A logistics company's own automation workshop needs a mobile palletizing cell: a collaborative robot arm, with what serves it, that measures mixed cartons and stacks them on pallets in the company's depots. Today people do this lifting all day. Cartons arrive in no useful order, so some must wait their turn, and damaged ones must be sent aside.

Depots have no room for fences, and pallet trucks come and go from the sides. Two people must be able to move the main unit to another line without a crane. The air is full of cardboard dust, and the cell works two shifts. Waiting for outside service has stopped depots before, so the workshop will build the arm too, and must be able to exchange a joint's drive on site with hand tools.

This is a premium product, bought for uptime, though waste in making it still counts. The maker is a special-machine shop. At this volume it can't pay for dies or permanent moulds, and it has two fitters per cell.

| Need | Target or limit |
|---|---|
| Volume | 40 cells a year |
| Pallets served | four, 1,270 × 1,030 × 140 mm |
| Cartons | 250 × 200 mm in plan, 150 to 200 mm high, up to 20 kg, kept level |
| Stack | whole pallet less a 20 mm rim, up to 1,500 mm above the floor |
| Rate | 5 cartons a minute |
| Cartons held back | at least 5 |
| Floor, with pallets and reject place, without safety distances | 6.5 × 5.5 m |
| Mass without pallets and cartons | 1,200 kg |
| Supply | single-phase 230 V, 4.5 kW; air at 5.5 bar |
| Tool interface | ISO 9409-1-80-6-M8 |
| Arm foot, to fit the workshop's test stand | six M10 on a 210 mm circle |
| Safety | ISO 10218-2, distances to ISO 13855 |

The designer's answer:

**Where the arm has to stand**

Four pallets in one row would be over 4 m long even side by side, so I put two on each side of a narrow cabinet, with the infeed at its end. An arm fixed in the middle fails: the farthest carton lies 1,297 mm along and 1,425 mm across, 1,927 mm away. An arm that long would be heavy and slow. I use 862 and 729 mm links, which reach 1,750 mm with the wrist, and let the arm travel along the cabinet.

Height matters as much. With the shoulder at about 840 mm, cups at 1,600 mm over the far corner ask the two links to span 1,893 mm; they have 1,591. So the arm rides on top of the cabinet, with its shoulder at 1,624 mm. The hardest place is then the lowest outer corner of a rear pallet. With the carriage at its limit switch, the links must span 1,363 mm out and 780 mm down: 1,570 mm. That leaves 20 mm.

The carriage is 20 mm aluminium plate on two size 25 rails, 370 mm apart, with blocks 200 mm apart along them. A servo, a 10:1 gearbox and a 50 mm pinion give 2.4 × 10 × 0.9 / 0.025, about 860 N. Moving some 105 kg at 2 m/s² takes 210 N.

The frame is welded box tube, 60 × 60 and 80 × 60 mm. Welding pulls it out of true, so the rail seats are milled afterwards, both in one set-up. One rail and the rack lie against milled shoulders; the carriage lines up the other rail. Two roll-up bands close the slot in the deck against dust.

**A narrow cabinet under a long arm**

On casters 204 mm from the centreline, about 690 kg with arm and load resists tipping with 1,380 N m. The shoulder's brake slips at 6 × 160 = 960 N m, and I want three times that. Weight alone would need about 1,440 kg, beyond the mass limit. Instead a 3.2 m beam passes under the cabinet between the pallets, with a levelling foot at each end. The tipping line then lies some 800 mm or more from the cabinet's own centre of mass, and an estimated 600 kg of cabinet gives 4,700 N m. Two ballast plates, 158 kg together, keep the weight low when the feet are wound up for rolling.

**Lifting 20 kg at full stretch**

Carton and gripper make about 24 kg: 24 × 9.81 × 1.75 = 412 N m at the shoulder. With the links I estimate 706. Three joint sizes cover six axes, so most inner pieces repeat.

| Joint | Gear | Rated / peak, N m | Brake at output, N m |
|---|---|---|---|
| J1, J2 | 160:1 | 570 / 841 | 960 |
| J3 | 160:1 | 281 / 484 | 560 |
| J4 to J6 | 120:1 | 64 / 113 | 120 |

At 120°/s, 570 N m is 1.2 kW from a 1.5 kW motor. Strain wave gears leave a hollow centre for the harness. A crossed roller bearing takes the bending, so the steel torque ring beside it sees mainly twist. Its 2.5 mm waist carries 18 MPa at 841 N m, about 115 microstrain at the gauges. Twice the wall would halve that signal.

Each motor's heat crosses 2 mm of soft filler into the housing. In the large joint, 5,000 mm² at 3.5 W/m K gives about 0.11 K/W; the same gap in air would give 15.

Links join by spigots drawn tight with radial screws. An axial bolt flange would stand out beyond the housing, while these screws hide under the rubber gap ring. On a large joint, 24 M5 at 7 kN, less 47 kN to close the fit, hold 121 kN × 0.2 × 0.08 m = 1,900 N m by friction.

Cartons stand tight together on the pallet, so side clamps have no room. Sixteen 32 mm cups cover a 137 mm square, inside the carton's 200 mm. At 60 kPa they pull 770 N against 196. The stem's 22 mm neck sees 82 N m if a 20 kg carton is stopped at 10 m/s²: 78 MPa before the notch effect, which a 6 mm fillet softens. In that stop the cups need 20 × (9.81 + 10 / 0.5) = 596 N at a friction of 0.5: a margin of 1.3, where card asks for 2, so the carton may fly off. The controller therefore speeds up and brakes 20 kg at 4.7 m/s² at most, and moves it at 0.9 m/s at most. It then brakes in 0.9 / 4.7 = 0.19 s, which leaves 0.11 s of the 0.3 s stop for the scanners and the controller to respond. A carton counts as 20 kg until the torque rings have weighed it. That slows the moves, and a power cut, in which the spring brakes stop the arm without this limit, is still open: how hard they brake has to be worked out, then tested.

**Cartons in the wrong order**

In the tower a pad comes down on each carton to gauge its height. It reaches from 105 to 355 mm above the rollers. At 0.8 bar the piston gives 64 N and the moving parts weigh 76 N, so a carton feels 140 N. A depth camera looks at the pick place.

Parking cartons with the arm would cost it cycles. A shuttle with a vacuum pad lifts them onto a turntable with six places instead. A straight shelf for six would need at least twice the stroke; the table brings every place under one of 810 mm. The shuttle can't turn a carton, so each lies 39° askew and its corner sweeps a 480 mm radius. The pane stands 503 mm from the axis. Rejects go onto a bought expanding conveyor.

Tower, infeed and buffer use slotted aluminium profile, which is sawn, drilled and adjusted at the line. They don't carry the arm.

**Open sides, and people near them**

Fixed guards would block the pallet trucks, so six safety scanners ring the cell. With the lowest planes 167 mm up and a 0.3 s stop, the distance is 1,600 × 0.3 + 1,200 − 0.4 × 167, about 1,610 mm. The arm is kept behind x = 1,500, so the field runs to about 3,110; the reset and start buttons stand beyond it, at 3,260.

No scanner sees the pallet places inside the ring. A free field therefore never restarts the cell: the operator checks the places, presses a button on the cabinet, walks out, then presses reset and start. Emergency stops dump the air, but the gripper and shuttle keep their vacuum.

**Making and mending**

At 40 to 120 a year of each kind, the arm's housings are sand cast in A356, with 4.5 to 6 mm walls, and machined only at their openings. Round parts are turned. Lids are printed in nylon, since moulds wouldn't pay. Skins are 1.5 mm steel, cut and bent.

Each drive is built as a cartridge on the bench, then screwed into its housing. The arm goes together from the base outward, plugging the harness at eight of the ten couplings, with the lids last. The 48 V wires are 6 mm² as far as the forearm, and 2.5 mm² behind a 25 A fuse there. That is 8 A/mm² at the arm's limit of 48 A and 10 at 25 A, so they have PTFE insulation and their warming needs a test. The gripper's air runs in a sleeve outside the arm; carriage cables run in a drag chain.

A drive board doesn't pass its lid opening: the board's radius is 48 mm in the large joint, and the screw lugs reach in to 41. To change it, the fitter uncouples the joint and draws the cartridge out. I accept that for a stiff, closed housing. But a hand-cranked hoist on the cabinet's frame must first take the weight of the links beyond the joint, or they can fall on the fitter. For J1 it must lift the whole arm clear of the base.

**Check against the brief**

- **Pallets and stack:** the links reach every place with the gripper plumb and the carton level, and 20 mm left at the worst. There the upper arm passes some 40 mm above the cabinet's rear corner on one side. To be tested, with the hose on.
- **20 kg:** to be tested. Standing still at full stretch, J2 and J3 stay under peak but exceed their continuous rating (an estimated 706 and 310 N m), so the torque over a whole cycle has to be worked out, for motor heat and for gear life in two shifts. Lifting at 4.7 m/s² adds 24 × 4.7 × 1.75 = 197 N m at J2, 903 against 841 even before the links' own inertia: the controller needs a lower limit for lifting there. With the gripper tilted level, a 20 kg carton 200 mm high by itself asks J5 for 128 N m against a 113 peak, so tilted loads must be lighter.
- **Carton sizes:** the gauge covers them. The shuttle's pad reaches 758 mm and a 150 mm carton's top is at 765, only 7 mm of squeeze. Its grip on 20 kg is to be tested.
- **Rate:** to be tested. Full travel both ways takes about 7 s of the 12 s available. The speed limit for heavy cartons lengthens it: 20 kg needs 3.7 / 0.9 + 0.2 = 4.3 s for the 3.7 m from the pick place to the farthest carton, instead of 3.5 s, so both ways take about 8 s, before lifting and lowering. Whether these fit into the other 4 s must be worked out first.
- **Held back:** six places, enough in number; for 20 kg cartons it hangs on the shuttle's grip, to be tested.
- **Floor:** met, about 5.6 × 4.7 m of the 6.5 × 5.5 m allowed.
- **Mass:** estimated at 922 to 1,060 kg; to be weighed.
- **Supply:** the arm controller can give 105 A at 48 V, 5 kW, for 2 s, which alone goes over the limit. Its current limit is therefore set to 48 A. Then 2.3 kW for the arm, 0.57 for 24 V loads and 0.75 for travel come to about 4.0 kW at 90% efficiency. Even when the 24 V supply gives its full 40 A, or 960 W, it is (48 × 48 + 960 + 750) / 0.9 = 4,460 W, 40 W inside the limit. Heavy lifts may slow. The 90% must be checked at the mains inlet (below 89.2% the 48 A must come down), and the peaks are to be tested on a depot's supply. Air at 5.5 bar isn't shown to be enough: the ejector wants that pressure at its own port, so the loss in filter, regulator and tubes has to be worked out, and the vacuum that remains.
- **Tool and foot interfaces:** met, with six M8 on 80 mm round a 50 mm pilot, and six M10 on 210 mm. The wrist is 98 mm across, where the standard has 100 for the tool flange, so the flange ends in a 100 mm rim, 8 mm high and 1 mm proud of the wrist.
- **Safety:** stopping time is to be measured, and the performance level isn't yet calculated.
- **Moving:** the cabinet rolls on four casters. For narrow passages the long beam comes off, by four M8 screws and the cables of its two scanners. On its casters alone a push or a door sill could tip the cabinet onto someone: with the arm folded its centre of mass is an estimated 0.8 m up, and it goes over at 14°. So a second beam, 1,000 mm long, always stays under it, and passes wherever a pallet 1,030 mm wide does. Its ends are 40 mm above the floor and touch it at 8°; from there the cabinet goes over only at about 30°. A tilt test is still to be passed. Effort to be tested.
- **Dust:** seals are to be tested.
- **Drive exchange:** missed, until the hoist is designed. Its seat on the frame, its height and reach over each joint, where the slings hold the links, and whether the cabinet stands firm while it lifts have to be worked out. The exchange on site is then to be tested.
- **Volume:** suits 40 a year without dies or permanent moulds. Whether two fitters per cell are enough isn't shown; the assembly hours have to be added up.
- **Cost:** not costed.

**Still to do**

The model below doesn't have this yet, and it holds up its release.

1. Hoist for drive exchange

design.py (build123d, millimetres) builds the pieces and their assembly, and ends with product, the parts list, where each made piece names the folder of its shop programs. Part 1 of 5:

FILE: design.py
"""Mobile palletizing cell: a six-axis collaborative arm on a travel cabinet, with infeed, measuring tower and rotary buffer."""

import functools
import math
from collections import defaultdict
from contextlib import contextmanager, nullcontext
from types import SimpleNamespace as Sizes

from build123d import *


X, Y, Z = Vector(1, 0, 0), Vector(0, 1, 0), Vector(0, 0, 1)

# ---------------------------------------------------------------- fits and screws
SLIP, WIDE_SLIP, SEAT = 0.04, 0.1, 0.01  # play of a pilot and of a wide one; press on a dowel and in a ball bearing
BOND, GLUE_LINE, RACE_PLAY = 0.06, 0.2, 0.02  # play for retaining compound, for epoxy, and round a ball bearing
STRETCH = 0.022  # of a rubber ring on its seat
LEAD_IN = 0.5
PITCH = {2.5: 0.45, 3: 0.5, 4: 0.7, 5: 0.8, 6: 1, 8: 1.25, 10: 1.5, 12: 1.75}
FINE = {12: 1, 16: 1.5, 20: 1.5, 25: 1.5}  # sensors, glands and connectors
TAP_DRILL = {2.5: 2.05, 3: 2.5, 4: 3.3, 5: 4.2, 6: 5, 8: 6.8, 10: 8.5, 12: 10.2}
CLEARANCE = {2.5: 2.9, 3: 3.4, 4: 4.5, 5: 5.5, 6: 6.6, 8: 9, 10: 11}
WASHER = {6: ("DIN7349", 6.4, 17, 3), 8: ("ISO7089", 8.4, 16, 1.6)}  # standard, bore, across, thick
RIVET_NUT = {4: (6, 9), 6: (9, 13), 8: (11, 15), 10: (13, 19)}  # across and long, as set
# Cap screws are class 12.9 and countersunk ones 10.9; those of arm, gripper and travel axis are set with thread locker
CAP, BUTTON, SUNK = "ISO4762", "ISO7380", "ISO10642"
SCREW_FINISH = {CAP: "blackened steel", BUTTON: "stainless steel", SUNK: "zinc steel"}
SCREW_NAME = {CAP: "Cap screw", BUTTON: "Button screw", SUNK: "Countersunk screw"}
HEAD = {  # across, high, key
    CAP: {2.5: (4.5, 2.5, 2), 3: (5.5, 3, 2.5), 4: (7, 4, 3), 5: (8.5, 5, 4), 6: (10, 6, 5), 8: (13, 8, 6), 10: (16, 10, 8)},
    BUTTON: {3: (5.7, 1.65, 2), 4: (7.6, 2.2, 2.5), 5: (9.5, 2.75, 3), 6: (10.5, 3.3, 4), 8: (14, 4.4, 5)},
    SUNK: {3: (6.72, 1.86, 2), 5: (11.2, 3.1, 3), 6: (13.44, 3.72, 4), 8: (17.92, 4.96, 5)},
}

# ---------------------------------------------------------------- arm
SHOULDER_HEIGHT, UPPER_ARM, FOREARM, WRIST_OFFSET, WRIST_STEP, FLANGE_STEP = 236.3, 862, 728.7, 201, 159.3, 154.3
SWING, UPPER_RISE, FOREARM_RISE = -62.5, 72, -74
LID_SLANT, LID_SCREW, LID_CORD = 25, 3, 1.5
BAND_SEAT, RADIAL_SINK, BAND_SQUEEZE, BALL_W, WAVE_H, BOARD_T, CAST_R = 1.5, 0.3, 0.4, 7, 0.8, 1.6, 2
BASE_D, BASE_PCD, BASE_FLANGE, BASE_FLUTE, BASE_BOLTS, BASE_DOWEL = 245, 210, 14, 44, 6, 8
TOOL_PCD, TOOL_PILOT, TOOL_DOWEL, TOOL_BOLTS = 80, 50, 8, 6  # ISO 9409-1-80-6-M8
TOOL_RIM_D, TOOL_RIM_H = 100, 8  # the standard's outside diameter, proud of the wrist
UPPER_TUBE_BORE, FOREARM_TUBE_BORE, END_RING_LAP, END_RING_WEB, PIN_BED = 142, 88, 30, 6, 0.5
SADDLE_GAP, SADDLE_ARC, HEAT_ARC, HEAT_PAD, GAUGE_ARC, RACE_PILOT = 2, 90, 80, 1, 300, 1.5


def joint_size(**given):
    """One size of joint, with its levels along the axis, from the housing's mouth inward."""
    s = Sizes(**given)
    s.stub_d = 2 * (s.radius - 1)
    s.socket_d = s.stub_d - 2 * s.socket_wall
    s.z_race = 1
    s.z_cup = s.z_race + s.bearing_w
    s.z_seat = s.z_cup + s.flange_t
    s.z_gear = s.z_cup + s.cup_len
    s.z_spline = s.z_gear - s.spline_w
    s.z_motor = s.z_gear + s.seal_w + BALL_W + 1.5
    s.z_seal = s.z_motor - BALL_W - s.seal_w - 0.5
    s.z_plate = s.z_motor + s.stator_len + 2
    s.z_brake = s.z_plate + BALL_W + 2
    s.z_ring = s.z_brake + s.brake_len
    s.z_reader = s.z_ring + 4
    s.z_board = s.z_reader + 8
    s.waist_bore = s.cup_d + 4
    s.recess_d = s.boss_pcd + HEAD[CAP][s.boss_screw][0] + 6
    s.z_web = s.z_race + 3.5 + s.boss_screw
    s.lead_r = (s.stator_d - s.lead_d) / 2 - 1.2
    s.nose_d = s.ball_bore - 1.5
    s.tube_seal_d = s.tube_d + 10
    s.race_pilot_d = s.race_d + 5
    s.radial_z = round(HEAD[SUNK][s.radial][0] / 2 + 1, 1)
    s.notch_w, s.notch_len = s.dowel + WIDE_SLIP, s.radial_z + s.dowel / 2 + 0.5
    s.slot_w, s.slot_len = s.dowel + SLIP, s.dowel + 1.5
    return s


# The harness parts at a connector in each output flange and end ring: its thread and stud, its plug's diameter, and its length from the face when mated
ARM_CONNECTOR = Sizes(name="Arm harness", amps=70, thread=25, stud=10, d=30, length=36, grams=30)
WRIST_CONNECTOR = Sizes(name="Wrist harness", amps=25, thread=16, stud=8, d=19, length=20, grams=8)
# The two drive boards. The 48 V and return wires pass from lug to lug on two screw terminals; the data plugs look to the central tube and to the stub
ARM_BOARD = dict(board="Arm drive board", board_d=96, board_hole=16, board_flats=14.5, board_pcd=66, board_screw=3, data_plugs=((-22, 0), (38, 11)), connector=ARM_CONNECTOR,
                 terminal_r=35, terminal_pitch=14, terminal_hole=4.3, lug_h=10, harness_d=4.4, loop=20,  # harness 6 mm2, fine strands for torsion, PTFE
                 plug_r=42, phase_r=44, phase_pitch=12.5, phase_hole=3, sensor_turn=22.5)
WRIST_BOARD = dict(board="Wrist drive board", board_d=60, board_hole=10, board_flats=9, board_pcd=39, board_screw=2.5, data_plugs=((-15, 0), (23, 8)), connector=WRIST_CONNECTOR,
                   terminal_r=22, terminal_pitch=10.6, terminal_hole=3.2, lug_h=5, harness_d=2.8, loop=14,  # harness 2.5 mm2, fine strands for torsion, PTFE
                   plug_r=26.5, phase_r=27, phase_pitch=8.4, phase_hole=1.6, sensor_turn=30)
PHASE_TURN, TERMINAL_TURN, BRAKE_TURN, ENCODER_TURN, THERMISTOR_TURN, SIGNAL_D, DATA_D = -60, 75, 135, 180, -5, 0.8, 2.2
DRIVE_TURN, RELIEF_RIM, RELIEF_LEN = 30, 2, 11  # the drive is turned in its housing so that both terminals lie under the lid; the strain relief's rim and grip
HUB_SCREWS, RIM_SCREWS = 8, 12  # on the cup's boss and the output; round the circular spline and the outer race
DOWEL_TURN = 180 / HUB_SCREWS

# The rated torque is the lesser of what motor and gear give for good; the peak is the gear's repeated peak.
LARGE = joint_size(
    name="Large", radius=91, wall=6, blend=12, gap=4, socket_wall=10, socket_len=20, socket_play=0.1, band=14.5, radial=5, radial_len=16, radials=24, press=0.05,
    lid_at=56, lid_t=13, rim=6, opening=56, lug_r=48, lug_d=14, cord_r=61,
    bearing_d=165, bearing_w=20, race_d=126, ring_pcd=149, ring_screw=6, ring_len=30, ledge=14, out_pcd=100, out_screw=8, out_len=20, floor=8, dowel=6,
    gear=40, ratio=160, gear_d=135, gear_pcd=120, tie_screw=8, tie_len=90, cup_d=102, cup_len=50, spline_w=20,
    boss_d=66, boss_t=14, boss_pcd=50, boss_screw=10, boss_len=20, flange_t=5, back_t=15, waist=2.5,
    stator_d=108, stator_len=32, rotor_d=68, ball_bore=40, ball_d=52, seal_w=4, tube_d=30, tube_wall=2, phase_d=4.4, lead_d=6.5,
    brake_d=90, brake_len=16, brake_pcd=80, brake_screw=4, brake_screw_len=20, code_d=56, **ARM_BOARD,
    watts=1500, brake_nm=6, rated=570, peak=841, speed=120,
    grams=dict(outer=1350, inner=1500, spline=850, cup=420, wave=520, stator=1250, rotor=450, brake=560, disc=90, ball=16))
MEDIUM = joint_size(
    name="Medium", radius=77, wall=5.5, blend=8, gap=4, socket_wall=9, socket_len=18, socket_play=0.08, band=14.5, radial=5, radial_len=16, radials=16, press=0.04,
    lid_at=48, lid_t=12, rim=6, opening=47, lug_r=40, lug_d=14, cord_r=52,
    bearing_d=138, bearing_w=17, race_d=106, ring_pcd=124, ring_screw=5, ring_len=25, ledge=12, out_pcd=82, out_screw=6, out_len=16, floor=7, dowel=5,
    gear=32, ratio=160, gear_d=110, gear_pcd=100, tie_screw=6, tie_len=75, cup_d=82, cup_len=42, spline_w=17,
    boss_d=54, boss_t=11, boss_pcd=40, boss_screw=8, boss_len=16, flange_t=4, back_t=11, waist=2.5,
    stator_d=90, stator_len=25, rotor_d=56, ball_bore=30, ball_d=42, seal_w=4, tube_d=22, tube_wall=2, phase_d=3.6, lead_d=5.5,
    brake_d=74, brake_len=12, brake_pcd=66, brake_screw=3, brake_screw_len=16, code_d=50, **ARM_BOARD,
    watts=1000, brake_nm=3.5, rated=281, peak=484, speed=150,
    grams=dict(outer=780, inner=900, spline=450, cup=220, wave=280, stator=720, rotor=260, brake=300, disc=50, ball=12))
SMALL = joint_size(
    name="Small", radius=49, wall=4.5, blend=6, gap=3.3, socket_wall=7, socket_len=14, socket_play=0.06, band=10, radial=3, radial_len=12, radials=20, press=0.03,
    lid_at=32, lid_t=6, rim=5, opening=30, lug_r=26, lug_d=11, cord_r=33,
    bearing_d=88, bearing_w=12, race_d=67, ring_pcd=79, ring_screw=3, ring_len=20, ledge=9, out_pcd=52, out_screw=4, out_len=12, floor=5, dowel=3,
    gear=20, ratio=120, gear_d=70, gear_pcd=62, tie_screw=3, tie_len=55, cup_d=50, cup_len=28, spline_w=10,
    boss_d=34, boss_t=8, boss_pcd=26, boss_screw=5, boss_len=10, flange_t=3, back_t=7, waist=1.5,
    stator_d=56, stator_len=18, rotor_d=35, ball_bore=20, ball_d=32, seal_w=3, tube_d=14, tube_wall=1.5, phase_d=2, lead_d=3.5,
    brake_d=46, brake_len=10, brake_pcd=39, brake_screw=2.5, brake_screw_len=12, code_d=32, **WRIST_BOARD,
    watts=300, brake_nm=1, rated=64, peak=113, speed=210,
    grams=dict(outer=210, inner=230, spline=130, cup=60, wave=85, stator=190, rotor=70, brake=95, disc=18, ball=9))
JOINT_SIZES = (LARGE, MEDIUM, SMALL)

# Each housing is an elbow: its mouth and its stub lie so far from where the two axes cross
SHOULDER = Sizes(name="Shoulder housing", size=LARGE, mouth=130, stub=126, driven=True)
ELBOW = Sizes(name="Elbow housing", size=MEDIUM, mouth=114.3, stub=110, driven=True)
KNEE = Sizes(name="Forearm housing", size=MEDIUM, mouth=100, stub=104, driven=False)
WRIST = Sizes(name="Wrist housing", size=SMALL, mouth=88, stub=WRIST_STEP - 88 - SMALL.gap, driven=True)
UPPER_OFFSET = SHOULDER.mouth + LARGE.gap + SHOULDER.stub
FOREARM_OFFSET = WRIST_OFFSET - WRIST_STEP
BASE_H = SHOULDER_HEIGHT - SHOULDER.mouth - LARGE.gap
UPPER_TUBE_LEN = UPPER_ARM - SHOULDER.stub - ELBOW.stub
FOREARM_TUBE_LEN = FOREARM - KNEE.stub - WRIST.stub
TOOL_FLANGE_H = FLANGE_STEP - WRIST.mouth - SMALL.gap
STRAP_W, STRAP_T, UPPER_STRAPS, FOREARM_STRAP = 18, 3, (165, 385), 175  # from the tube's first face

# ---------------------------------------------------------------- gripper, down from the tool flange
GRIP_LEN, ADAPTER_D, ADAPTER_T, STEM_D, STEM_SLIM, STEM_STEP = 400, 120, 12, 36, 22, 90
STEM_FILLET = 6  # under the stem's shoulder
GRIP_W, GRIP_TOP, GRIP_SHEET, CUP_LEN, CUP_D, CUP_PITCH, CUP_ROWS = 160, 190, 1.5, 32, 32, 35, 4
CUP_PLATE_T, GASKET_T, GASKET_SET, MANIFOLD_T, CHAMBER_W, CHAMBER_DEPTH = 8, 1.5, 1.2, 24, 126, 11  # the gasket free and squeezed
STEM_LET_IN, STEM_PIN, TOP_PIN_PCD, FOOT_PIN_PCD, PORT_SEAL_D, PORT_CORD = 4, 3, 29, 16.5, 14, 1.5
MANIFOLD_W = GRIP_W - 2 * GRIP_SHEET
MANIFOLD_AT = GRIP_LEN - CUP_LEN - CUP_PLATE_T - GASKET_SET
EJECTOR_AT, VALVE_TURN, GROMMET_AT, GROMMET_D = (0, 45), 225, (-30, -30), 32

# ---------------------------------------------------------------- cabinet and travel axis
CAB_FRONT, CAB_BACK, CAB_HALF, CAB_CORNER, SKIN = 340, -1850, 235, 25, 1.5
SKIRT_Z, SEAM_Z, HOOD_Z, CAB_TOP, DECK_SLOT = 90, 1162, 1170, 1416, 256
HATCH_W, HATCH_H, HATCH_TOP, POCKET_Z, POCKET, TAB_X, HOOD_TAB = 840, 800, 1085, 1333, (190, 34), 640, (30, 74)
TUBE, TUBE_WALL, TUBE_R, POST_W, SILL_Z, BEAM_Z, TIE_Z = 60, 4, 8, 80, 130, 1281, 930  # frame
CAB_MID, FRAME_HALF = (CAB_FRONT + CAB_BACK) / 2, CAB_HALF - SKIN
BAY = 1028
POST_X, BEAM_Y, BEAM_LEN = (CAB_MID + BAY, CAB_MID, CAB_MID - BAY), FRAME_HALF - TUBE / 2, 2 * BAY + POST_W
SEAT_W, SEAT_Y, SEAT_T, SEAT_STEP, SEAT_RELIEF = 88, 177, 17, 3, (1900, 60)  # the seats are milled down by one step
RAIL_Y, RAIL_LEN, RAIL_W, RAIL_H, RAIL_PITCH = 185, 2040, 23, 22, 60  # size 25 profile rail
BLOCK_L, BLOCK_W, BLOCK_H, BLOCK_X, BLOCK_HOLES, BLOCK_THREAD = 84, 48, 40, 100, 35, 8
CARRIAGE_L, CARRIAGE_W, CARRIAGE_T, HANGER_T, PILLAR_LEN = 300, 430, 20, 12, 66  # both faces of the carriage are milled flat
RACK_LEN, RACK_W, PINION_D, PINION_Y, MESH_PLAY = 1800, 20, 50, 110, 2  # module 2, 25 teeth
RACK_Y = PINION_Y + PINION_D / 2 + 0.2
STOP_T, BUFFER_D, BUFFER_LEN, BUFFER_Y = 15, 40, 50, 195
SHAFT_D, KEY_W, GUARD_H, SWITCH_Y, SWITCH_AHEAD, SLEEVE_AT, AIR_AT = 20, 6, 58, -146, 30, (-104, -104), (-110, 80)
SEAT_Z = BEAM_Z + TUBE / 2 + SEAT_T
BASE_Z = SEAT_Z + BLOCK_H + CARRIAGE_T
HANGER_Z = SEAT_Z + BLOCK_H - PILLAR_LEN - HANGER_T
TRAVEL = tuple(CAB_MID + d for d in (-BAY - TUBE / 2 + BUFFER_LEN + CARRIAGE_L / 2, BAY + TUBE / 2 - BUFFER_LEN - CARRIAGE_L / 2))
COVER_W, COVER_Z, BAND_T, BAND_LAP, CASSETTE_X, CASSETTE_Z, CASSETTE_HALF = 292, CAB_TOP - 7, 0.5, 20, BAY - 1, CAB_TOP - 58, 155  # under the deck's slot
GUIDE_SCREWS, GUIDE_FIXED, GUIDE_SLOT = [(280 * (k - 3.5), -DECK_SLOT / 2 - 26) for k in range(8)], 3, 7.5  # one screw fixes the cover's guide; the others' slots lie under their heads
CHAIN_Y, CHAIN_W, CHAIN_H, CHAIN_R, CHAIN_WALL, CHAIN_END, CHAIN_X, TRAY_H = -65, 90, 35, 100, 2, 40, (CAB_MID + 20, -40), 40  # x of its fixed and its moving end
CHAIN_BEND = CHAIN_X[0] + CHAIN_END - TRAVEL[0] / 2  # at the rear stop the bend comes up to the fixed end
FLOOR_T, FOOT_T, BALLAST_T, PANEL_T = 5, 12, 40, 3
FLOOR_WINDOW, PANEL_WINDOW = (-BAY / 2, 0, 700, 210, 20), (-380, 120, 200, 180, 20)  # the floor is cut away where the ballast bridges it, and the gear panel where it is empty
CHAIN_Z = TIE_Z + TUBE / 2 + PANEL_T + CHAIN_H / 2
OUTRIGGER_X, OUTRIGGER_LEN, OUTRIGGER_FOOT_Y, STAND_W, STAND_END, STAND_T, STAND_LIFT = -860, 3200, 1560, 280, 1700, 4, 15
SHORT_BEAM_X, SHORT_BEAM_LEN = -960, 1000  # it passes wherever a pallet does

# ---------------------------------------------------------------- infeed, tower and buffer
GRID, SLOT, SLOT_LIP, SLOT_FLOOR, CORE = 40, 8, 4, 11.5, 6.8  # slotted profile, series 40
HEAD_SEAT, NUT_T = SLOT_FLOOR + 1, 3.5  # a screw's head bears on the solid core, a slot nut under the lips
FEED_Y, FEED_HALF, FEED_X, LEG_X, FOOT_H, FEED_TOP = -45, 340, (1040, 3280), (1140, 1780, 2210, 3240), 90, 495
ROLLER_D, ROLLER_LEN, ROLLER_PITCH, ROLLER_Z, AXLE_D, AXLE_HEX, ZONE = 50, 560, 80, 590, 12, 11, 7
ROLLER_X = [FEED_X[0] + ROLLER_PITCH * (k + 0.5) for k in range(round((FEED_X[1] - FEED_X[0]) / ROLLER_PITCH))]
CHEEK_T, CHEEK_TOP, COVER_X, COVER_TOP, WINDOW = 3, 610, 1760, 656, 46
VENT_X, VENT_Z, HANDLE_Z, GUIDE_X, GUIDE_LEN = (2472, 2905), (194, 222, 250, 278), 350, (1060, 1690), 640
EYE_X, EYE_Y, FIELD_AT, FIELD_BOX = (2320, 2440), FEED_HALF - 55, (1985, FEED_Y + FEED_HALF + SKIN, 365), (240, 140, 80)
TOWER_X, TOWER_Y, WAIST, TOWER_TOP, UPPER_X, PANE_T, ROOF_T = (1740, 2210), (-515, 425), 1310, 2255, (1750, 2170), 3, 2
PRESS_Z, PRESS_STROKE, BRIDGE_T, POST_FOOT = 1002, 250, 12, (140, 8)
BRACKET_T, BRACKET_H, BRACKET_Z, LATCH_X, TOWER_EYE_X = 4, 80, (FOOT_H + 40, FEED_TOP - 40), (2366, 3010), 1910
COVER_HOLES = ((2225, 322, 108, 527, 5), (2369, 240, 10, 628, 4))  # pairs of small holes: x of the first, pitch, spacing in a pair, z, diameter
SIDE_BAR_X, SIDE_BAR_D, PANE_SEAM, PANE_GAP, BRACKET_SLOT = 2915, 24, 1750, 10, 16
CANOPY_X, CANOPY_Y, CANOPY_POSTS = (800, 1740), (300, 1430), (910, 1640)
FEED_SCANNER_X, GUARD_PANE_Z, GUARD_PANE_OFF = 3145, (180, 1225), 48
TABLE_AT, TABLE_D, TABLE_T, TABLE_PLACES, PLACE_R, SHELF_Z = (1225, 815), 860, 8, 6, 320, 460
SHUTTLE_X, SHUTTLE_RANGE, SHUTTLE_AHEAD, LIFT_STROKE, SENSOR_R = 1475, (-150, 660), 60, 100, 290  # the lift hangs ahead of its slide, to reach the lane's near edge
LOAD_TURN, PLACE_TURN = -math.degrees(math.acos((SHUTTLE_X - TABLE_AT[0]) / PLACE_R)), 360 / TABLE_PLACES  # the place under the end of the shuttle's stroke, and one index
FLEX_AT, FLEX_TURN, FLEX_Z, FLEX_LOW, FLEX_PITCH, FLEX_ROLLERS, FLEX_LEN, FLEX_LEGS = (1320, -440), 3.5, 552, 345, 90, 29, 460, (1, 6, 15, 24)
PALLET_L, PALLET_W, PALLET_H, PALLET_X, PALLET_Y = 1270, 1030, 140, (-52, -1665), 1030


# ================================================================ features
FEATURES = []  # of the piece that is being built; the programs are worked out from them
SERIES = defaultdict(dict)  # the screw holes that the assembly asks of each piece


def piece(make):
    """Builds a piece once, and keeps its section, stock and holes with it as .features."""

    @functools.wraps(make)
    def built(*sizes):
        if (key := repr(sizes)) not in known:
            FEATURES.append(Sizes(holes=[], section=None, fold=None, stock=None))
            known[key] = make(*sizes)
            known[key].features = FEATURES.pop()
        return known[key]

    known = {}
    return built


def spot(at, out):
    return Location(Plane(origin=at, z_dir=out))


def ring(pcd, count, z, out=1, turn=0):
    """Places on a bolt circle; they look along out x Z."""
    return [Rot(0, 0, turn + 360 * k / count) * spot((pcd / 2, 0, z), Z * out) for k in range(count)]


def around(d, count, z, start=0.5):
    """Places round a cylinder; they look outward."""
    return [Rot(0, 0, 360 * (k + start) / count) * spot((d / 2, 0, z), X) for k in range(count)]


def grid(xs, ys, z):
    return [(x, y, z) for x in xs for y in ys]


def both(v):
    return (-v, v)


def chamfered(corners, edge):
    """The (radius, z) outline of (diameter, z) corners, with a lead-in on each square outside corner."""
    points = [Vector(d / 2, z) for d, z in corners]
    sense = sum(a.cross(b).Z for a, b in zip(points, points[1:] + points[:1]))
    out = []
    for a, b, c in zip(points[-1:] + points, points, points[1:] + points[:1]):
        u, v = (b - a).normalized(), (c - b).normalized()
        if edge and b.X > 0 and u.cross(v).Z * math.copysign(1, sense) > 0.9 and min((b - a).length, (c - b).length) > 2.8 * edge:
            out += [b - u * edge, b + v * edge]
        else:
            out.append(b)
    return [(round(p.X, 4), round(p.Y, 4)) for p in out]


def section(corners, edge=LEAD_IN):
    """The sketch of a turned piece."""
    FEATURES[-1].section = chamfered(corners, edge)
    with BuildSketch(Plane.XZ) as s:
        Polygon(*FEATURES[-1].section, align=None)
    return s.sketch


def annulus(bore, d, z0, z1, edge=LEAD_IN):
    return section([(bore, z0), (d, z0), (d, z1), (bore, z1)], edge)


def sector(bore, d, z0, z1, middle, arc):
    """Adds a part of a ring, arc degrees long."""
    with BuildSketch(Plane.XZ.rotated((0, 0, middle - arc / 2))) as s:
        Polygon((bore / 2, z0), (d / 2, z0), (d / 2, z1), (bore / 2, z1), align=None)
    revolve(s.sketch, Axis.Z, arc)


def block(a, b, mode=Mode.ADD):
    """A box between two corners."""
    with Locations(tuple(map(min, a, b))):
        Box(*(abs(v - u) for u, v in zip(a, b)), align=Align.MIN, mode=mode)


def rod(at, way, d, length, mode=Mode.ADD):
    with Locations(spot(at, way)):
        Cylinder(d / 2, length, align=(Align.CENTER, Align.CENTER, Align.MIN), mode=mode)


def hole(place, d, depth, through=True, tap=0, tap_depth=0, pitch=0, sink=None, cone=0, ream=False):
    return Sizes(at=place.position, along=-place.z_axis.direction, d=d, depth=depth, through=through, tap=tap, tap_depth=tap_depth, pitch=pitch, sink=sink, cone=cone, ream=ream)


def tapped(place, m, depth, through=False, fine=None):
    """fine: the pitch, if it is not the coarse one."""
    pitch = fine or PITCH[m]
    return hole(place, m - fine if fine else TAP_DRILL[m], depth if through else depth + 2.5 * pitch, through, m, depth, pitch)


def clear(place, m, depth, sink=0, head=CAP):
    """A clearance hole; the screw's head lies sink deep."""
    if head == SUNK:
        return hole(place, CLEARANCE[m], depth, cone=round(HEAD[SUNK][m][0] + 2 * sink, 2))
    return hole(place, CLEARANCE[m], depth, sink=(math.ceil(2 * HEAD[head][m][0] + 0.7) / 2, sink) if sink else None)


def drill(holes):
    """Sinks the holes into the piece; a blind one ends in the drill's point."""
    tools = []
    for h in holes:
        mouth, step = h.sink or (h.tap or h.d, h.tap_depth or h.depth)
        steps = [(mouth / 2, 0), (mouth / 2, step)] + ([(h.d / 2, step), (h.d / 2, h.depth)] if h.depth > step else [])
        if h.cone:
            steps[:1] = [(h.cone / 2, 0), (h.d / 2, (h.cone - h.d) / 2)]
        outline = [(0, 0), *steps, (0, h.depth + (0 if h.through else 0.3 * h.d))]
        tools.append(spot(h.at, h.along) * Solid.revolve(Face(Wire.make_polygon([(r, 0, z) for r, z in outline])), 360, Axis.Z))
        FEATURES[-1].holes.append(h)
    if tools:
        add(tools, mode=Mode.SUBTRACT)


def screw_holes(name):
    drill(SERIES[name].values())


def folded(plane, path, t, radius, length):
    """The sketch of a bent sheet: path is the middle of the metal."""
    points = [Vector(p) for p in path]
    ways = [(b - a).normalized() for a, b in zip(points, points[1:])]
    lefts = [Z.cross(w) for w in ways]
    mitres = [lefts[0], *((a + b) / (1 + a.dot(b)) for a, b in zip(lefts, lefts[1:])), lefts[-1]]
    with BuildSketch(plane) as s:
        Polygon(*[p - m * t / 2 for p, m in zip(points, mitres)], *[p + m * t / 2 for p, m in zip(points, mitres)][::-1], align=None)
        for p, m, a, b in zip(points[1:], mitres[1:], ways, ways[1:]):
            for side in (1, -1):
                inside = side * a.cross(b).Z > 0
                fillet(s.vertices().sort_by_distance(p + m * side * t / 2)[0], radius if inside else radius + t)
    FEATURES[-1].fold = Sizes(plane=plane, path=points, t=t, radius=radius, length=length)
    return s.sketch


# ================================================================ arm: housings, lids and tubes
def lid_plane(s, lift=0):
    """The slanted face that a lid lies on."""
    up = Vector(-math.sin(math.radians(LID_SLANT)), 0, math.cos(math.radians(LID_SLANT)))
    return Plane(origin=up * (s.lid_at + lift), x_dir=Y.cross(up), z_dir=up)


def barrel(steps, radius):
    """A barrel about Z through (radius, z) steps, closed by a half ball."""
    with BuildPart() as p:
        with BuildSketch(Plane.XZ.rotated((0, 0, 180))):
            with BuildLine():
                Polyline((0, radius), (0, steps[0][1]), *steps, (radius, 0))
                RadiusArc((radius, 0), (0, radius), -radius)
            make_face()
        revolve(axis=Axis.Z)
    return p.part


def elbow_skin(s, mouth, stub):
    """The outside of a housing: barrel and stub, blended in the crook."""
    with BuildPart() as p:
        add(barrel([(s.radius, -mouth)], s.radius))
        with BuildSketch(Plane.YZ):
            Circle(s.stub_d / 2)
        extrude(amount=stub)
        crook = [e for e in p.edges() if e.geom_type != GeomType.LINE and all(
            abs(math.hypot(q.Y, q.Z) - s.stub_d / 2) < 0.01 and 0.5 < q.X < stub - 1 for q in (e @ 0.1, e @ 0.5, e @ 0.9))]
        fillet(crook, s.blend)
    return p.part


def mouth_bores(h):
    """(diameter, depth) of each bore in the mouth of a housing."""
    s = h.size
    return [(s.bearing_d + WIDE_SLIP, s.z_seat), (s.gear_d + 2, s.z_seat + s.ledge)] if h.driven else [(s.socket_d, s.socket_len + 1)]


def saddle(h):
    """The thick back wall that comes close to the motor's carrier and takes its heat; it runs out on tangents"""
    s, near = h.size, h.size.gear_d / 2 + SADDLE_GAP
    z0, z1, rise = s.z_gear - h.mouth, s.z_plate - h.mouth, s.radius - 2 - near
    edge, along = Vector(-near, 0).rotate(Axis.Z, -SADDLE_ARC / 2), Y.rotate(Axis.Z, -SADDLE_ARC / 2) * 3 * s.radius
    with BuildPart() as p:
        with BuildSketch(Plane.XZ):
            Polygon((near, z0), (near + rise, z0 - rise), (near + rise, z1 + rise), (near, z1), align=None)
        revolve(axis=Axis.Z)
        with BuildSketch():
            Polygon(*[(q.X, side * q.Y) for side in both(1) for q in (edge + along, edge)[::-side]], align=None)
        extrude(amount=2 * h.mouth, both=True, mode=Mode.SUBTRACT)
    return p.part


def elbow_room(h, stock=0, past=1):
    """The room in a housing, with its three openings. As a core it leaves stock in the bores, and runs on as prints."""
    s, inner = h.size, h.size.radius - h.size.wall
    steps, z = [], -h.mouth - past
    for k, (d, depth) in enumerate(mouth_bores(h)):
        end = depth - h.mouth - (stock if k < len(mouth_bores(h)) - 1 else 0)
        steps += [(d / 2 - stock, z), (d / 2 - stock, end)]
        z = end
    steps += [(inner - 1.5, z), (inner, z + 1.5)]
    with BuildPart() as p:
        add(barrel(steps, inner))
        with BuildSketch(Plane.YZ):
            Circle(inner - 1)
        extrude(amount=h.stub - s.socket_len - 1)
        corners = [p.faces().sort_by(Axis.X)[-1].edge()]
        if stock and h.driven:
            corners.append(p.edges().sort_by_distance((-steps[1][0], 0, steps[1][1]))[0])
        fillet([e for e in corners if e.geom_type == GeomType.CIRCLE], CAST_R)
        split(bisect_by=lid_plane(s, -s.rim), keep=Keep.BOTTOM)
        fillet(p.faces().filter_by(lid_plane(s))[0].edges(), CAST_R)
        rod((h.stub - s.socket_len - 2, 0, 0), X, s.socket_d - 2 * stock, s.socket_len + 2 + past)
        with BuildSketch(lid_plane(s, -s.rim - 1)) as opening:
            Circle(s.opening)
            with PolarLocations(s.lug_r + 2, 3):
                Circle(s.lug_d / 2 + 2, mode=Mode.SUBTRACT)
            fillet(opening.vertices(), 3)
        extrude(amount=s.rim + 1 + past)
        if h.driven:
            add(saddle(h), mode=Mode.SUBTRACT)
    return p.part


def sockets(h):
    """The frames of a housing's sockets: origin on the end face, Z into the housing."""
    stub = Location(Plane(origin=(h.stub, 0, 0), x_dir=Z, z_dir=-X))
    return [stub] if h.driven else [stub, Pos(0, 0, -h.mouth)]


# A coupling holds by friction: its radial screws (M5 at 7 kN, M3 at 2.5 kN) draw the socket down on the degreased spigot. Closing the fit takes 47, 38 and 24 kN,
# and at a friction of 0.2 the rest holds 1900, 1000 and 210 N m, about twice the joints' peaks. One dowel in the spigot clocks it, in an open notch of the socket,
# so that the coupling draws apart once its screws are out
def socket_screws(s, sunk=0):
    return around(s.stub_d - 2 * BAND_SEAT - 2 * sunk, s.radials, s.radial_z)


def clocking_pin(s, sunk):
    return spot((s.stub_d / 2 - BAND_SEAT - sunk, 0, s.radial_z), X)


def cut_socket(s, frame):
    """The notch and the screw holes of a socket."""
    with Locations(frame * Pos(s.socket_d / 2 - 1, 0, 0)):
        Box(s.socket_wall + 2, s.notch_w, s.notch_len, align=(Align.MIN, Align.CENTER, Align.MIN), mode=Mode.SUBTRACT)
    drill([clear(frame * at, s.radial, s.socket_wall - BAND_SEAT + 1, RADIAL_SINK, SUNK) for at in socket_screws(s)])


def spigot_holes(s, frame):
    under, wall = s.socket_wall - BAND_SEAT, s.socket_wall + 0.5
    return [tapped(frame * at, s.radial, wall, True) for at in socket_screws(s, under)] + [hole(frame * clocking_pin(s, under), s.dowel - SEAT, wall, ream=True)]


def connector_hole(s, place, wall):
    return tapped(place, s.connector.thread, wall, True, FINE[s.connector.thread])


def lid_screws(s, lift=0):
    return [lid_plane(s, lift).location * at for at in ring(2 * s.lug_r, 3, 0)]


@piece
def make_housing(h):
    s = h.size
    with BuildPart() as p:
        add(elbow_skin(s, h.mouth, h.stub))
        split(bisect_by=lid_plane(s), keep=Keep.BOTTOM)
        add(elbow_room(h), mode=Mode.SUBTRACT)
        for frame in sockets(h):  # seat of the gap ring
            with BuildSketch(Plane(frame)):
                Circle(s.radius + 1)
                Circle(s.stub_d / 2 - BAND_SEAT, mode=Mode.SUBTRACT)
            extrude(amount=s.band, mode=Mode.SUBTRACT)
            cut_socket(s, frame)
        for frame, d in ((sockets(h)[0], s.socket_d), (Pos(0, 0, -h.mouth), mouth_bores(h)[0][0])):  # lead-ins
            with Locations(frame):
                Cone(d / 2 + LEAD_IN, d / 2 - LEAD_IN, 2 * LEAD_IN, align=(Align.CENTER, Align.CENTER, Align.MIN), mode=Mode.SUBTRACT)
        if h.driven:
            drill([tapped(at, s.ring_screw, s.ledge, True) for at in ring(s.ring_pcd, RIM_SCREWS, s.z_seat - h.mouth, -1)])
        drill([tapped(at, LID_SCREW, s.rim, True) for at in lid_screws(s)])
    return p.part


@piece
def make_lid(s):
    """An egg-shaped cap with a rounded rim, in the housing's coordinates."""
    seat = lid_plane(s)
    rim = elbow_skin(s, 2 * s.radius, 2 * s.radius).split(seat, Keep.BOTTOM).faces().filter_by(seat)[0].outer_wire()
    outline = [seat.to_local_coords(rim @ (k / 20)) for k in range(20)]
    with BuildPart() as p:
        for rise, shrink in ((0, 0.995), (0.35, 0.965), (0.7, 0.905), (1, 0.81)):
            with BuildSketch(seat.offset(rise * s.lid_t)):
                with BuildLine():
                    Spline(*[(q.X * shrink, q.Y * shrink) for q in outline], periodic=True)
                make_face()
        loft()
        with BuildSketch(seat):  # hollow and cord groove
            Circle(s.lug_r - 5)
        extrude(amount=s.lid_t - 2.5, mode=Mode.SUBTRACT)
        with BuildSketch(seat):
            Circle(s.cord_r + 1)
            Circle(s.cord_r - 1, mode=Mode.SUBTRACT)
        extrude(amount=0.8 * LID_CORD, mode=Mode.SUBTRACT)
        drill([clear(at, LID_SCREW, s.lid_t, s.lid_t - 3, BUTTON) for at in lid_screws(s, s.lid_t)])
    return p.part


def spigot_end(s, z, way):
    """Corners of a spigot that enters a socket at z along way: from its tip to the collar under the gap ring."""
    d, collar = s.socket_d - s.socket_play, s.stub_d - 2 * BAND_SEAT - 1
    return [(d, z + way * s.socket_len), (d, z), (collar, z), (collar, z - way * s.gap)]


def spigot_bore(s):
    return s.socket_d - 2 * s.socket_wall


@piece
def make_base():
    s = LARGE
    neck = s.stub_d - 2 * BAND_SEAT
    with BuildPart() as p:
        revolve(section([(s.socket_d, 0), (BASE_D, 0), (BASE_D, BASE_FLANGE + 6), (2 * s.radius + 8, 66), (2 * s.radius, 78), (2 * s.radius, BASE_H - s.band),
                         (neck, BASE_H - s.band), (neck, BASE_H), (s.socket_d, BASE_H)]), Axis.Z)
        with BuildSketch(Plane.XY.offset(BASE_FLANGE)):  # flutes for the bolts
            with PolarLocations(flute_radius(), BASE_BOLTS, 30):
                Circle(BASE_FLUTE / 2)
        extrude(amount=BASE_H, mode=Mode.SUBTRACT)
        drill([clear(at, 10, BASE_FLANGE) for at in ring(BASE_PCD, BASE_BOLTS, BASE_FLANGE, turn=30)])
        cut_socket(s, BASE_SOCKET)
        first, second = ring(BASE_PCD, 2, 0, -1)  # dowels
        drill([hole(first, BASE_DOWEL, 12, False, ream=True), hole(second, BASE_DOWEL + 0.1, 12, False)])
    return p.part


def flute_radius():
    return LARGE.radius + 2 + BASE_FLUTE / 2


BASE_SOCKET = Pos(0, 0, BASE_H) * Rot(180, 0, 0)


@piece
def make_upper_tube():
    """Flares toward the shoulder; an end ring is bonded and pinned into its elbow end."""
    a, b, end = LARGE, MEDIUM, UPPER_TUBE_LEN - MEDIUM.gap
    with BuildPart() as p:
        revolve(section([(UPPER_TUBE_BORE, -a.socket_len), *spigot_end(a, 0, -1), (a.stub_d, a.gap), (a.stub_d - 5, 30), (b.stub_d + 5, 100), (b.stub_d, 135), (b.stub_d, end),
                         (UPPER_TUBE_BORE + 2, end), (UPPER_TUBE_BORE + 2, end - END_RING_LAP - 1), (UPPER_TUBE_BORE, end - END_RING_LAP - 2)]), Axis.Z)
        drill(spigot_holes(a, Rot(180, 0, 0)))
        screw_holes("Upper tube")
    return p.part


def forearm_d(z):
    """The forearm's slim part tapers toward the wrist."""
    return SMALL.stub_d + 14 * (FOREARM_TUBE_LEN - z) / (FOREARM_TUBE_LEN - 150)


@piece
def make_forearm_tube():
    """A cone at the elbow, then a slim taper; an end ring is bonded and pinned into its wrist end."""
    a, b, end = MEDIUM, SMALL, FOREARM_TUBE_LEN - SMALL.gap
    with BuildPart() as p:
        revolve(section([(spigot_bore(a), -a.socket_len), *spigot_end(a, 0, -1), (a.stub_d, a.gap), (a.stub_d - 4, 25), (forearm_d(150) + 6, 115), (forearm_d(150), 150), (b.stub_d, end),
                         (FOREARM_TUBE_BORE + 2, end), (FOREARM_TUBE_BORE + 2, end - END_RING_LAP - 1), (FOREARM_TUBE_BORE, end - END_RING_LAP - 2),
                         (FOREARM_TUBE_BORE, 100), (spigot_bore(a), 65)]), Axis.Z)
        drill(spigot_holes(a, Rot(180, 0, 0)))
        screw_holes("Forearm tube")
    return p.part


@piece
def make_end_ring(s, tube_bore):
    """The spigot at a tube's far end; its web carries the harness's socket"""
    lap, collar, back = tube_bore + 2 - GLUE_LINE, min(s.stub_d - 2 * BAND_SEAT - 0.4, s.stub_d), -s.gap - END_RING_WEB / 2
    port = connector_hole(s, Pos(0, 0, back + END_RING_WEB), END_RING_WEB)
    with BuildPart() as p:
        revolve(section([(spigot_bore(s), s.socket_len), *spigot_end(s, 0, 1)[:2], (collar, 0), (collar, -s.gap), (lap, -s.gap), (lap, -s.gap - END_RING_LAP),
                         (lap - 8, -s.gap - END_RING_LAP), (lap - 8, back), (port.d, back), (port.d, port.at.Z), (spigot_bore(s), port.at.Z)]), Axis.Z)
        drill([port, *spigot_holes(s, Location())])
        screw_holes(f"{s.name} end ring")
    return p.part


TOOL_SOCKET = Pos(0, 0, TOOL_FLANGE_H) * Rot(180, 0, 0)
TOOL_PLUG = spot((SMALL.radius, 0, 30), X)
TOOL_BORE, TOOL_FLOOR = 66, 16


@piece
def make_tool_flange():
    s, top = SMALL, TOOL_FLANGE_H
    neck = s.stub_d - 2 * BAND_SEAT
    with BuildPart() as p:
        revolve(section([(TOOL_PILOT, 0), (TOOL_RIM_D, 0), (TOOL_RIM_D, TOOL_RIM_H), (2 * s.radius, TOOL_RIM_H), (2 * s.radius, top - s.band), (neck, top - s.band), (neck, top), (s.socket_d, top), (s.socket_d, top - s.socket_len - 1),
                         (TOOL_BORE, top - s.socket_len - 1), (TOOL_BORE, TOOL_FLOOR), (40, TOOL_FLOOR), (40, 7), (TOOL_PILOT, 7)]), Axis.Z)
        drill([tapped(at, 8, 16) for at in ring(TOOL_PCD, TOOL_BOLTS, 0, -1)])
        drill([hole(at, TOOL_DOWEL, 10, False, ream=True) for at in ring(TOOL_PCD, 1, 0, -1, 30)])
        drill([tapped(TOOL_PLUG, 12, 17, True, FINE[12])])
        cut_socket(s, TOOL_SOCKET)
    return p.part


# ================================================================ arm: the inside of a joint, in the joint's coordinates
def ties(s, z):
    return ring(s.gear_pcd, RIM_SCREWS, z, turn=s.sensor_turn - 180 / RIM_SCREWS)


def tie_holes(s, z, depth):
    """The ring of tie screws, and the way of the torque sensor's wire between two of them."""
    return [clear(at, s.tie_screw, depth) for at in ties(s, z) + ring(s.gear_pcd, 1, z, turn=s.sensor_turn)]


def output_socket(s):
    return Pos(0, 0, -s.gap) * Rot(180, 0, 0)


def output_dowel(s, z):
    """Between two screws of the output; it looks away from the gear."""
    return ring(s.out_pcd, 1, z, -1, DOWEL_TURN)[0]


@piece
def make_output_flange(s):
    """Its pilot centres it in the output bearing. The dowel only clocks it, in a radial slot, so that no two close fits have to agree."""
    hub, floor = s.race_d - 4, s.z_race - s.floor
    tip, root, collar, _ = spigot_end(s, -s.gap, -1)
    port = connector_hole(s, spot((0, 0, floor), -Z), s.floor + 3)
    with BuildPart() as p:
        revolve(section([(spigot_bore(s), tip[1]), tip, root, collar, (collar[0], -1), (hub, -1), (hub, s.z_race), (s.recess_d - SLIP, s.z_race), (s.recess_d - SLIP, s.z_race + 3),
                         (port.d, s.z_race + 3), (port.d, floor), (spigot_bore(s), floor)]), Axis.Z)
        drill([clear(at, s.out_screw, s.floor) for at in ring(s.out_pcd, HUB_SCREWS, floor, -1)])
        with BuildSketch(Plane.XY.offset(floor)):
            with PolarLocations(s.out_pcd / 2, 1, DOWEL_TURN):
                SlotOverall(s.slot_len, s.slot_w)
        extrude(amount=s.floor, mode=Mode.SUBTRACT)
        drill([port, *spigot_holes(s, output_socket(s))])
    return p.part


@piece
def make_torque_ring(s):
    """Carries the circular spline, and centres it by a pilot in the output bearing; its thin waist twists with the joint's torque."""
    waist, back, pilot, tip = s.waist_bore + 2 * s.waist, s.z_spline - s.back_t, s.race_pilot_d - RACE_PLAY, s.z_cup - RACE_PILOT
    with BuildPart() as p:
        revolve(section([(s.waist_bore, s.z_cup), (s.race_d + 1, s.z_cup), (s.race_d + 1, tip), (pilot, tip), (pilot, s.z_cup),
                         (s.bearing_d, s.z_cup), (s.bearing_d, s.z_seat), (waist, s.z_seat), (waist, back), (s.gear_d, back),
                         (s.gear_d, s.z_spline), (s.waist_bore, s.z_spline)]), Axis.Z)
        drill([clear(at, s.ring_screw, s.flange_t) for at in ring(s.ring_pcd, RIM_SCREWS, s.z_cup, -1)])
        drill([tapped(at, s.tie_screw, s.back_t, True) for at in ties(s, s.z_spline)])
        drill(tie_holes(s, s.z_spline, s.back_t)[-1:])
    return p.part


@piece
def make_motor_carrier(s):
    pilot, seal, ball = s.cup_d + 6 - SLIP, s.ball_d - 4, s.z_motor - BALL_W
    with BuildPart() as p:
        revolve(section([(s.ball_bore + 3, s.z_gear - 2), (pilot, s.z_gear - 2), (pilot, s.z_gear), (s.gear_d, s.z_gear), (s.gear_d, s.z_plate + 2), (s.stator_d + WIDE_SLIP, s.z_plate + 2),
                         (s.stator_d + WIDE_SLIP, s.z_motor + 1), (s.stator_d - 4, s.z_motor + 1), (s.stator_d - 4, s.z_motor), (s.ball_d + RACE_PLAY, s.z_motor), (s.ball_d + RACE_PLAY, ball),
                         (seal, ball), (seal, ball - s.seal_w - 0.5), (s.ball_bore + 3, ball - s.seal_w - 0.5)]), Axis.Z)
        drill(tie_holes(s, s.z_plate + 2, s.z_plate + 2 - s.z_gear))
    return p.part


@piece
def make_end_plate(s):
    seat, shoulder = s.ball_d + RACE_PLAY, s.z_plate + BALL_W + WAVE_H
    with BuildPart() as p:
        revolve(section([(seat, s.z_plate), (s.stator_d, s.z_plate), (s.stator_d, s.z_plate + 2), (s.gear_d, s.z_plate + 2), (s.gear_d, s.z_brake),
                         (s.ball_d - 4, s.z_brake), (s.ball_d - 4, shoulder), (seat, shoulder)]), Axis.Z)
        drill(tie_holes(s, s.z_brake, BALL_W))
        drill([tapped(at, s.brake_screw, BALL_W + 2, True) for at in ring(s.brake_pcd, 3, s.z_brake, turn=60)])
        drill([hole(at, s.lead_d, BALL_W + 2) for at in lead_holes(s)])
    return p.part


@piece
def make_rotor_shaft(s):
    nose, seat, magnets, bore = s.nose_d + s.press, s.ball_bore + SEAT, s.ball_bore + 4 - BOND, s.tube_d + 1.5
    with BuildPart() as p:
        revolve(section([(bore, s.z_spline + 1), (nose, s.z_spline + 1), (nose, s.z_gear - 3), (seat, s.z_gear - 3), (seat, s.z_motor), (magnets, s.z_motor), (magnets, s.z_plate - 4),
                         (s.ball_bore + 7, s.z_plate - 4), (s.ball_bore + 7, s.z_plate - 2), (s.ball_bore + 4, s.z_plate - 2), (s.ball_bore + 4, s.z_plate), (seat, s.z_plate),
                         (seat, s.z_brake), (nose, s.z_brake), (nose, s.z_reader - 1), (bore, s.z_reader - 1)], 0.3), Axis.Z)
    return p.part


@piece
def make_central_tube(s):
    """Centres the flexspline on the output bearing, guards the harness, and brings the output's angle to the rear, where it runs in a bush.

    It is ground outside, and hardened under the lip of the wave generator's seal, which passes over the taper at its rear end.
    """
    bore, d, step, front = s.tube_d - 2 * s.tube_wall, s.tube_d - RACE_PLAY, s.z_reader + 2.5, s.z_web - 3
    with BuildPart() as p:
        revolve(section([(bore, front), (s.tube_d + 3, front), (s.tube_d + 3, s.z_web), (d, s.z_web), (d, step - 0.7), (d - 1, step + 0.3), (d - 1, step + 4), (bore, step + 4)], 0.3), Axis.Z)
    return p.part


def phase_pads(s):
    """Where the motor's three wires meet the drive board."""
    return [Vector(math.sqrt(s.phase_r ** 2 - v ** 2), v).rotate(Axis.Z, PHASE_TURN) for v in (-s.phase_pitch, 0, s.phase_pitch)]


def terminals(s):
    """The screws of 48 V and return."""
    return [Vector(s.terminal_r, -v).rotate(Axis.Z, TERMINAL_TURN) for v in both(s.terminal_pitch / 2)]


def lanes(s):
    """How far the harness's 48 V wire, return and data cable lie off the axis."""
    return [Vector(q) * s.harness_d for q in ((-0.6, 0.4), (0.6, 0.4), (0, -0.7))]


def lead_holes(s):
    """Where the motor's wires and the lead of its thermistor pass the end plate."""
    return [Pos(way.normalized() * s.lead_r + Z * s.z_brake) for way in (*phase_pads(s), X.rotate(Axis.Z, THERMISTOR_TURN))]


@piece
def make_strain_relief(s):
    """Grips the harness in the middle of the drive board, whose two flats keep it from turning; drawn shut on the wires."""
    with BuildPart() as p:
        with BuildSketch(Plane.XY.offset(BOARD_T)):
            Circle(s.board_hole / 2 + WIDE_SLIP)
            Rectangle(s.board_d, s.board_flats + 2 * WIDE_SLIP, mode=Mode.INTERSECT)
        extrude(amount=-BOARD_T)
        revolve(section([(0, 0), (s.board_hole + 0.8, 0), (s.board_hole - 1, -1.2), (s.board_hole - 1, BOARD_T + RELIEF_RIM - RELIEF_LEN), (0, BOARD_T + RELIEF_RIM - RELIEF_LEN)], 0), Axis.Z)
        rod((0, 0, BOARD_T), Z, s.board_hole + 2, RELIEF_RIM)
        for at, d in zip(lanes(s), (s.harness_d, s.harness_d, DATA_D)):
            rod(at + Z * (BOARD_T + RELIEF_RIM), -Z, d, RELIEF_LEN, Mode.SUBTRACT)
    return p.part


@piece
def make_harness_socket(c):
    """Its barrel has a key; the contacts are left out"""
    with BuildPart() as p:
        revolve(section([(0, -c.stud), (c.thread, -c.stud), (c.thread, 0), (c.d, 0), (c.d, 3), (c.d - 6, 3), (c.d - 6, c.length / 2), (0, c.length / 2)]), Axis.Z)
        block((0, -1, 3), (c.d / 2 - 2, 1, c.length / 2 - 1))
    return p.part

@piece
def make_harness_plug(c):
    """Its latch and contacts are left out"""
    bore = c.d - 6 + WIDE_SLIP
    with BuildPart() as p:
        revolve(section([(0, c.length / 2), (bore, c.length / 2), (bore, 3), (c.d, 3), (c.d, c.length - 5), (c.d - 6, c.length), (0, c.length)]), Axis.Z)
        block((0, -1.1, 3), (c.d / 2 - 1.8, 1.1, c.length / 2), Mode.SUBTRACT)
    return p.part


@piece
def make_drive_board(s):
    with BuildPart() as p:
        with BuildSketch():
            Circle(s.board_d / 2)
            with PolarLocations(s.board_pcd / 2, 3):
                Circle((s.board_screw + 0.2) / 2, mode=Mode.SUBTRACT)
            with Locations(*phase_pads(s)):
                Circle(s.phase_hole / 2, mode=Mode.SUBTRACT)
            with Locations(*terminals(s)):
                Circle(s.terminal_hole / 2, mode=Mode.SUBTRACT)
        extrude(amount=BOARD_T)
        with BuildSketch():  # seat of the strain relief
            Circle(s.board_hole / 2)
            Rectangle(s.board_d, s.board_flats, mode=Mode.INTERSECT)
        extrude(amount=BOARD_T, mode=Mode.SUBTRACT)
    return p.part


def race(s, play):
    """The parting of a crossed roller bearing, with the vee of its rollers."""
    mid, vee = s.z_race + s.bearing_w / 2, s.bearing_w / 4
    return [(s.race_d + play, s.z_cup), (s.race_d + play, mid + vee), (s.race_d + play + 2 * vee, mid), (s.race_d + play, mid - vee), (s.race_d + play, s.z_race)]


@piece
def make_outer_race(s):
    floor = s.z_cup - RACE_PILOT - 0.3
    with BuildPart() as p:
        revolve(section([(s.bearing_d, s.z_race), (s.bearing_d, s.z_cup), (s.race_pilot_d, s.z_cup), (s.race_pilot_d, floor), (s.race_d + 0.1, floor), *race(s, 0.1)[1:]], 0.3), Axis.Z)
        drill([clear(at, s.ring_screw, s.bearing_w, s.ring_screw + 0.5) for at in ring(s.ring_pcd, RIM_SCREWS, s.z_race, -1)])
    return p.part


@piece
def make_inner_race(s):
    with BuildPart() as p:
        revolve(section([(s.recess_d, s.z_race), (s.recess_d, s.z_web), (s.tube_d, s.z_web), (s.tube_d, s.z_cup), (s.boss_d + 4, s.z_cup), (s.boss_d + 4, s.z_cup - 0.5),
                         (s.race_d, s.z_cup - 0.5), *race(s, 0)[1:]]), Axis.Z)
        drill([clear(at, s.boss_screw, s.z_cup - s.z_web) for at in ring(s.boss_pcd, HUB_SCREWS, s.z_web, -1)])
        drill([tapped(at, s.out_screw, s.bearing_w - 0.5, True) for at in ring(s.out_pcd, HUB_SCREWS, s.z_race, -1)])
        drill([hole(output_dowel(s, s.z_race), s.dowel - SEAT, s.floor, False)])
    return p.part


@piece
def make_circular_spline(s):
    bore, pilot = s.cup_d + 0.2, s.waist_bore - SLIP
    with BuildPart() as p:
        revolve(section([(bore, s.z_spline - 2), (pilot, s.z_spline - 2), (pilot, s.z_spline), (s.gear_d, s.z_spline), (s.gear_d, s.z_gear), (s.cup_d + 6, s.z_gear),
                         (s.cup_d + 6, s.z_gear - 2.5), (bore, s.z_gear - 2.5)]), Axis.Z)
        drill(tie_holes(s, s.z_gear, s.spline_w))
    return p.part


@piece
def make_flexspline(s):
    with BuildPart() as p:
        revolve(section([(s.tube_d, s.z_cup), (s.boss_d, s.z_cup), (s.boss_d, s.z_cup + 1), (s.cup_d, s.z_cup + 1), (s.cup_d, s.z_gear - 3), (s.cup_d - 2, s.z_gear - 3),
                         (s.cup_d - 2, s.z_cup + 2), (s.boss_d, s.z_cup + 2), (s.boss_d, s.z_cup + s.boss_t), (s.tube_d, s.z_cup + s.boss_t)], 0), Axis.Z)
        drill([tapped(at, s.boss_screw, s.boss_t, True) for at in ring(s.boss_pcd, HUB_SCREWS, s.z_cup, -1)])
    return p.part


@piece
def make_wave_generator(s):
    """Its hub holds the seal that keeps the grease out of the hollow shaft."""
    front, back, hub, lip = s.z_spline + 1, s.z_gear - 3, s.tube_seal_d + 5, s.z_spline - s.seal_w
    with BuildPart() as p:
        revolve(section([(s.tube_seal_d, lip), (hub, lip), (hub, front), (s.cup_d - 2.1, front), (s.cup_d - 2.1, back), (s.nose_d, back), (s.nose_d, front - 0.5), (s.tube_seal_d, front - 0.5)]), Axis.Z)
    return p.part


@piece
def make_sector(*sizes):
    with BuildPart() as p:
        sector(*sizes)
    return p.part


@piece
def make_ring(bore, d, z0, z1, edge=0.3):
    """A bought ring or sleeve: seal, washer, bush, magnet rotor, code ring."""
    with BuildPart() as p:
        revolve(annulus(bore, d, z0, z1, edge), Axis.Z)
    return p.part


@piece
def make_ball_race(s, outer):
    d, edge = s.ball_bore + 4.5 + 0.1 * outer, s.ball_d if outer else s.ball_bore
    with BuildPart() as p:
        revolve(section([(edge, 0), (edge, BALL_W), (d, BALL_W), (d, BALL_W / 2 + 1.5), (d + 3, BALL_W / 2), (d, BALL_W / 2 - 1.5), (d, 0)], 0.3), Axis.Z)
    return p.part


@piece
def make_stator(s):
    z0, z1, bore = s.z_motor + 1, s.z_plate - 1, s.rotor_d + 1
    with BuildPart() as p:
        revolve(section([(bore, z0 + 3), (bore + 3, z0 + 3), (bore + 3, z0), (s.stator_d, z0), (s.stator_d, z1 - 4), (s.stator_d - 4, z1 - 4), (s.stator_d - 4, z1 - 1),
                         (bore + 3, z1 - 1), (bore + 3, z1 - 4), (bore, z1 - 4)]), Axis.Z)
    return p.part


@piece
def make_brake(s):
    bore, room, z = s.ball_bore + 5, s.brake_pcd - s.brake_screw - 3, s.z_brake
    with BuildPart() as p:
        revolve(section([(bore, z), (s.brake_d, z), (s.brake_d, s.z_ring - 1), (bore, s.z_ring - 1), (bore, z + 3.7), (room, z + 3.7), (room, z + 1.8), (bore, z + 1.8)], 0), Axis.Z)
        drill([clear(at, s.brake_screw, s.brake_len - 1, s.brake_screw) for at in ring(s.brake_pcd, 3, s.z_ring - 1, turn=60)])
        drill([hole(at, s.board_screw, 6, tap=s.board_screw, tap_depth=6, pitch=PITCH[s.board_screw]) for at in ring(s.board_pcd, 3, s.z_ring - 1)])
    return p.part


@piece
def make_brake_disc(s):
    bore, hub, disc, z = s.nose_d, s.ball_bore + 4, s.brake_pcd - s.brake_screw - 4, s.z_brake
    with BuildPart() as p:
        revolve(section([(bore, z), (hub, z), (hub, z + 2), (disc, z + 2), (disc, z + 3.5), (hub, z + 3.5), (hub, s.z_ring), (bore, s.z_ring)], 0.3), Axis.Z)
    return p.part


def heat_sector(s, z0, z1):
    """Under the power stage of the drive board."""
    return s.code_d + 3, 2 * min(s.phase_r, s.lead_r + 2) - s.phase_d - 4, z0, z1, PHASE_TURN, HEAT_ARC


@piece
def make_encoder_reader(s):
    """Reads the rotor's code ring below it and the output's above it. Its three posts carry the drive board, and a block leads the board's heat down to the motor's carrier."""
    post = s.board_screw + 3
    with BuildPart() as p:
        revolve(annulus(s.tube_d + 3, s.board_pcd + post + 1, s.z_reader, s.z_reader + 1.5, 0), Axis.Z)
        for at in ring(s.board_pcd, 3, s.z_ring - 1):
            rod(at.position, Z, post, s.z_board - s.z_ring + 1)
        sector(*heat_sector(s, s.z_ring - 1, s.z_board - HEAT_PAD))
        drill([clear(at, s.board_screw, s.z_board - s.z_ring + 1) for at in ring(s.board_pcd, 3, s.z_board)])
    return p.part


@piece
def make_gauges(s):
    """Four rosettes at right angles, so that the wave generator's ripple cancels."""
    d = s.waist_bore + 2 * s.waist
    with BuildPart() as p:
        sector(d, d + 0.8, s.z_seat + 1.5, s.z_spline - s.back_t - 1.5, s.sensor_turn - GAUGE_ARC / 2, GAUGE_ARC)
    return p.part


@piece
def make_cord(radius, d):
    with BuildPart() as p:
        Torus(radius, d / 2)
    return p.part


@piece
def make_strap(near, far):
    """A hook-and-loop strap round a tube, near and far across at its two edges."""
    with BuildPart() as p:
        revolve(section([(near, 0), (near + 2 * STRAP_T, 0), (far + 2 * STRAP_T, STRAP_W), (far, STRAP_W)], 0), Axis.Z)
    return p.part


@piece
def make_screw(standard, m, length):
    across, high, key = HEAD[standard][m]
    tip = min(0.12 * m, 0.6)
    head = {CAP: [(m, 0), (across, 0), (across, 0.9 * high), (0.9 * across, high)], SUNK: [(m, -high), (across, 0)],
            BUTTON: [(m, 0), (across, 0), (across, 0.15 * high), (0.9 * across, 0.4 * high), (0.41 * across, high)]}[standard]
    top = head[-1][1]
    with BuildPart() as p:
        revolve(section([(0, -length), (m - 2 * tip, -length), (m, tip - length), *head, (0, top)], 0), Axis.Z)
        with BuildSketch(Plane.XY.offset(top)):
            RegularPolygon(key / 2, 6, major_radius=False)
        extrude(amount=-0.55 * high, mode=Mode.SUBTRACT)
    return p.part


@piece
def make_dowel(d, length):
    with BuildPart() as p:
        revolve(annulus(0, d, 0, length, d / 10), Axis.Z)
    return p.part


@piece
def make_stud_part(m, stud, steps, bore=0):
    """A bought part that is screwed in by its stud, which points to -z; steps are (diameter, height) above it."""
    corners, z = [(bore, -stud), (m, -stud), (m, 0)], 0
    for d, top in steps:
        corners += [(d, z), (d, top)]
        z = top
    with BuildPart() as p:
        revolve(section(list(dict.fromkeys(corners + [(bore, z)])), 0), Axis.Z)
    return p.part


# ================================================================ gripper, in the tool flange's coordinates
def cup_spots(z):
    row = [CUP_PITCH * (k - (CUP_ROWS - 1) / 2) for k in range(CUP_ROWS)]
    return grid(row, row, z)
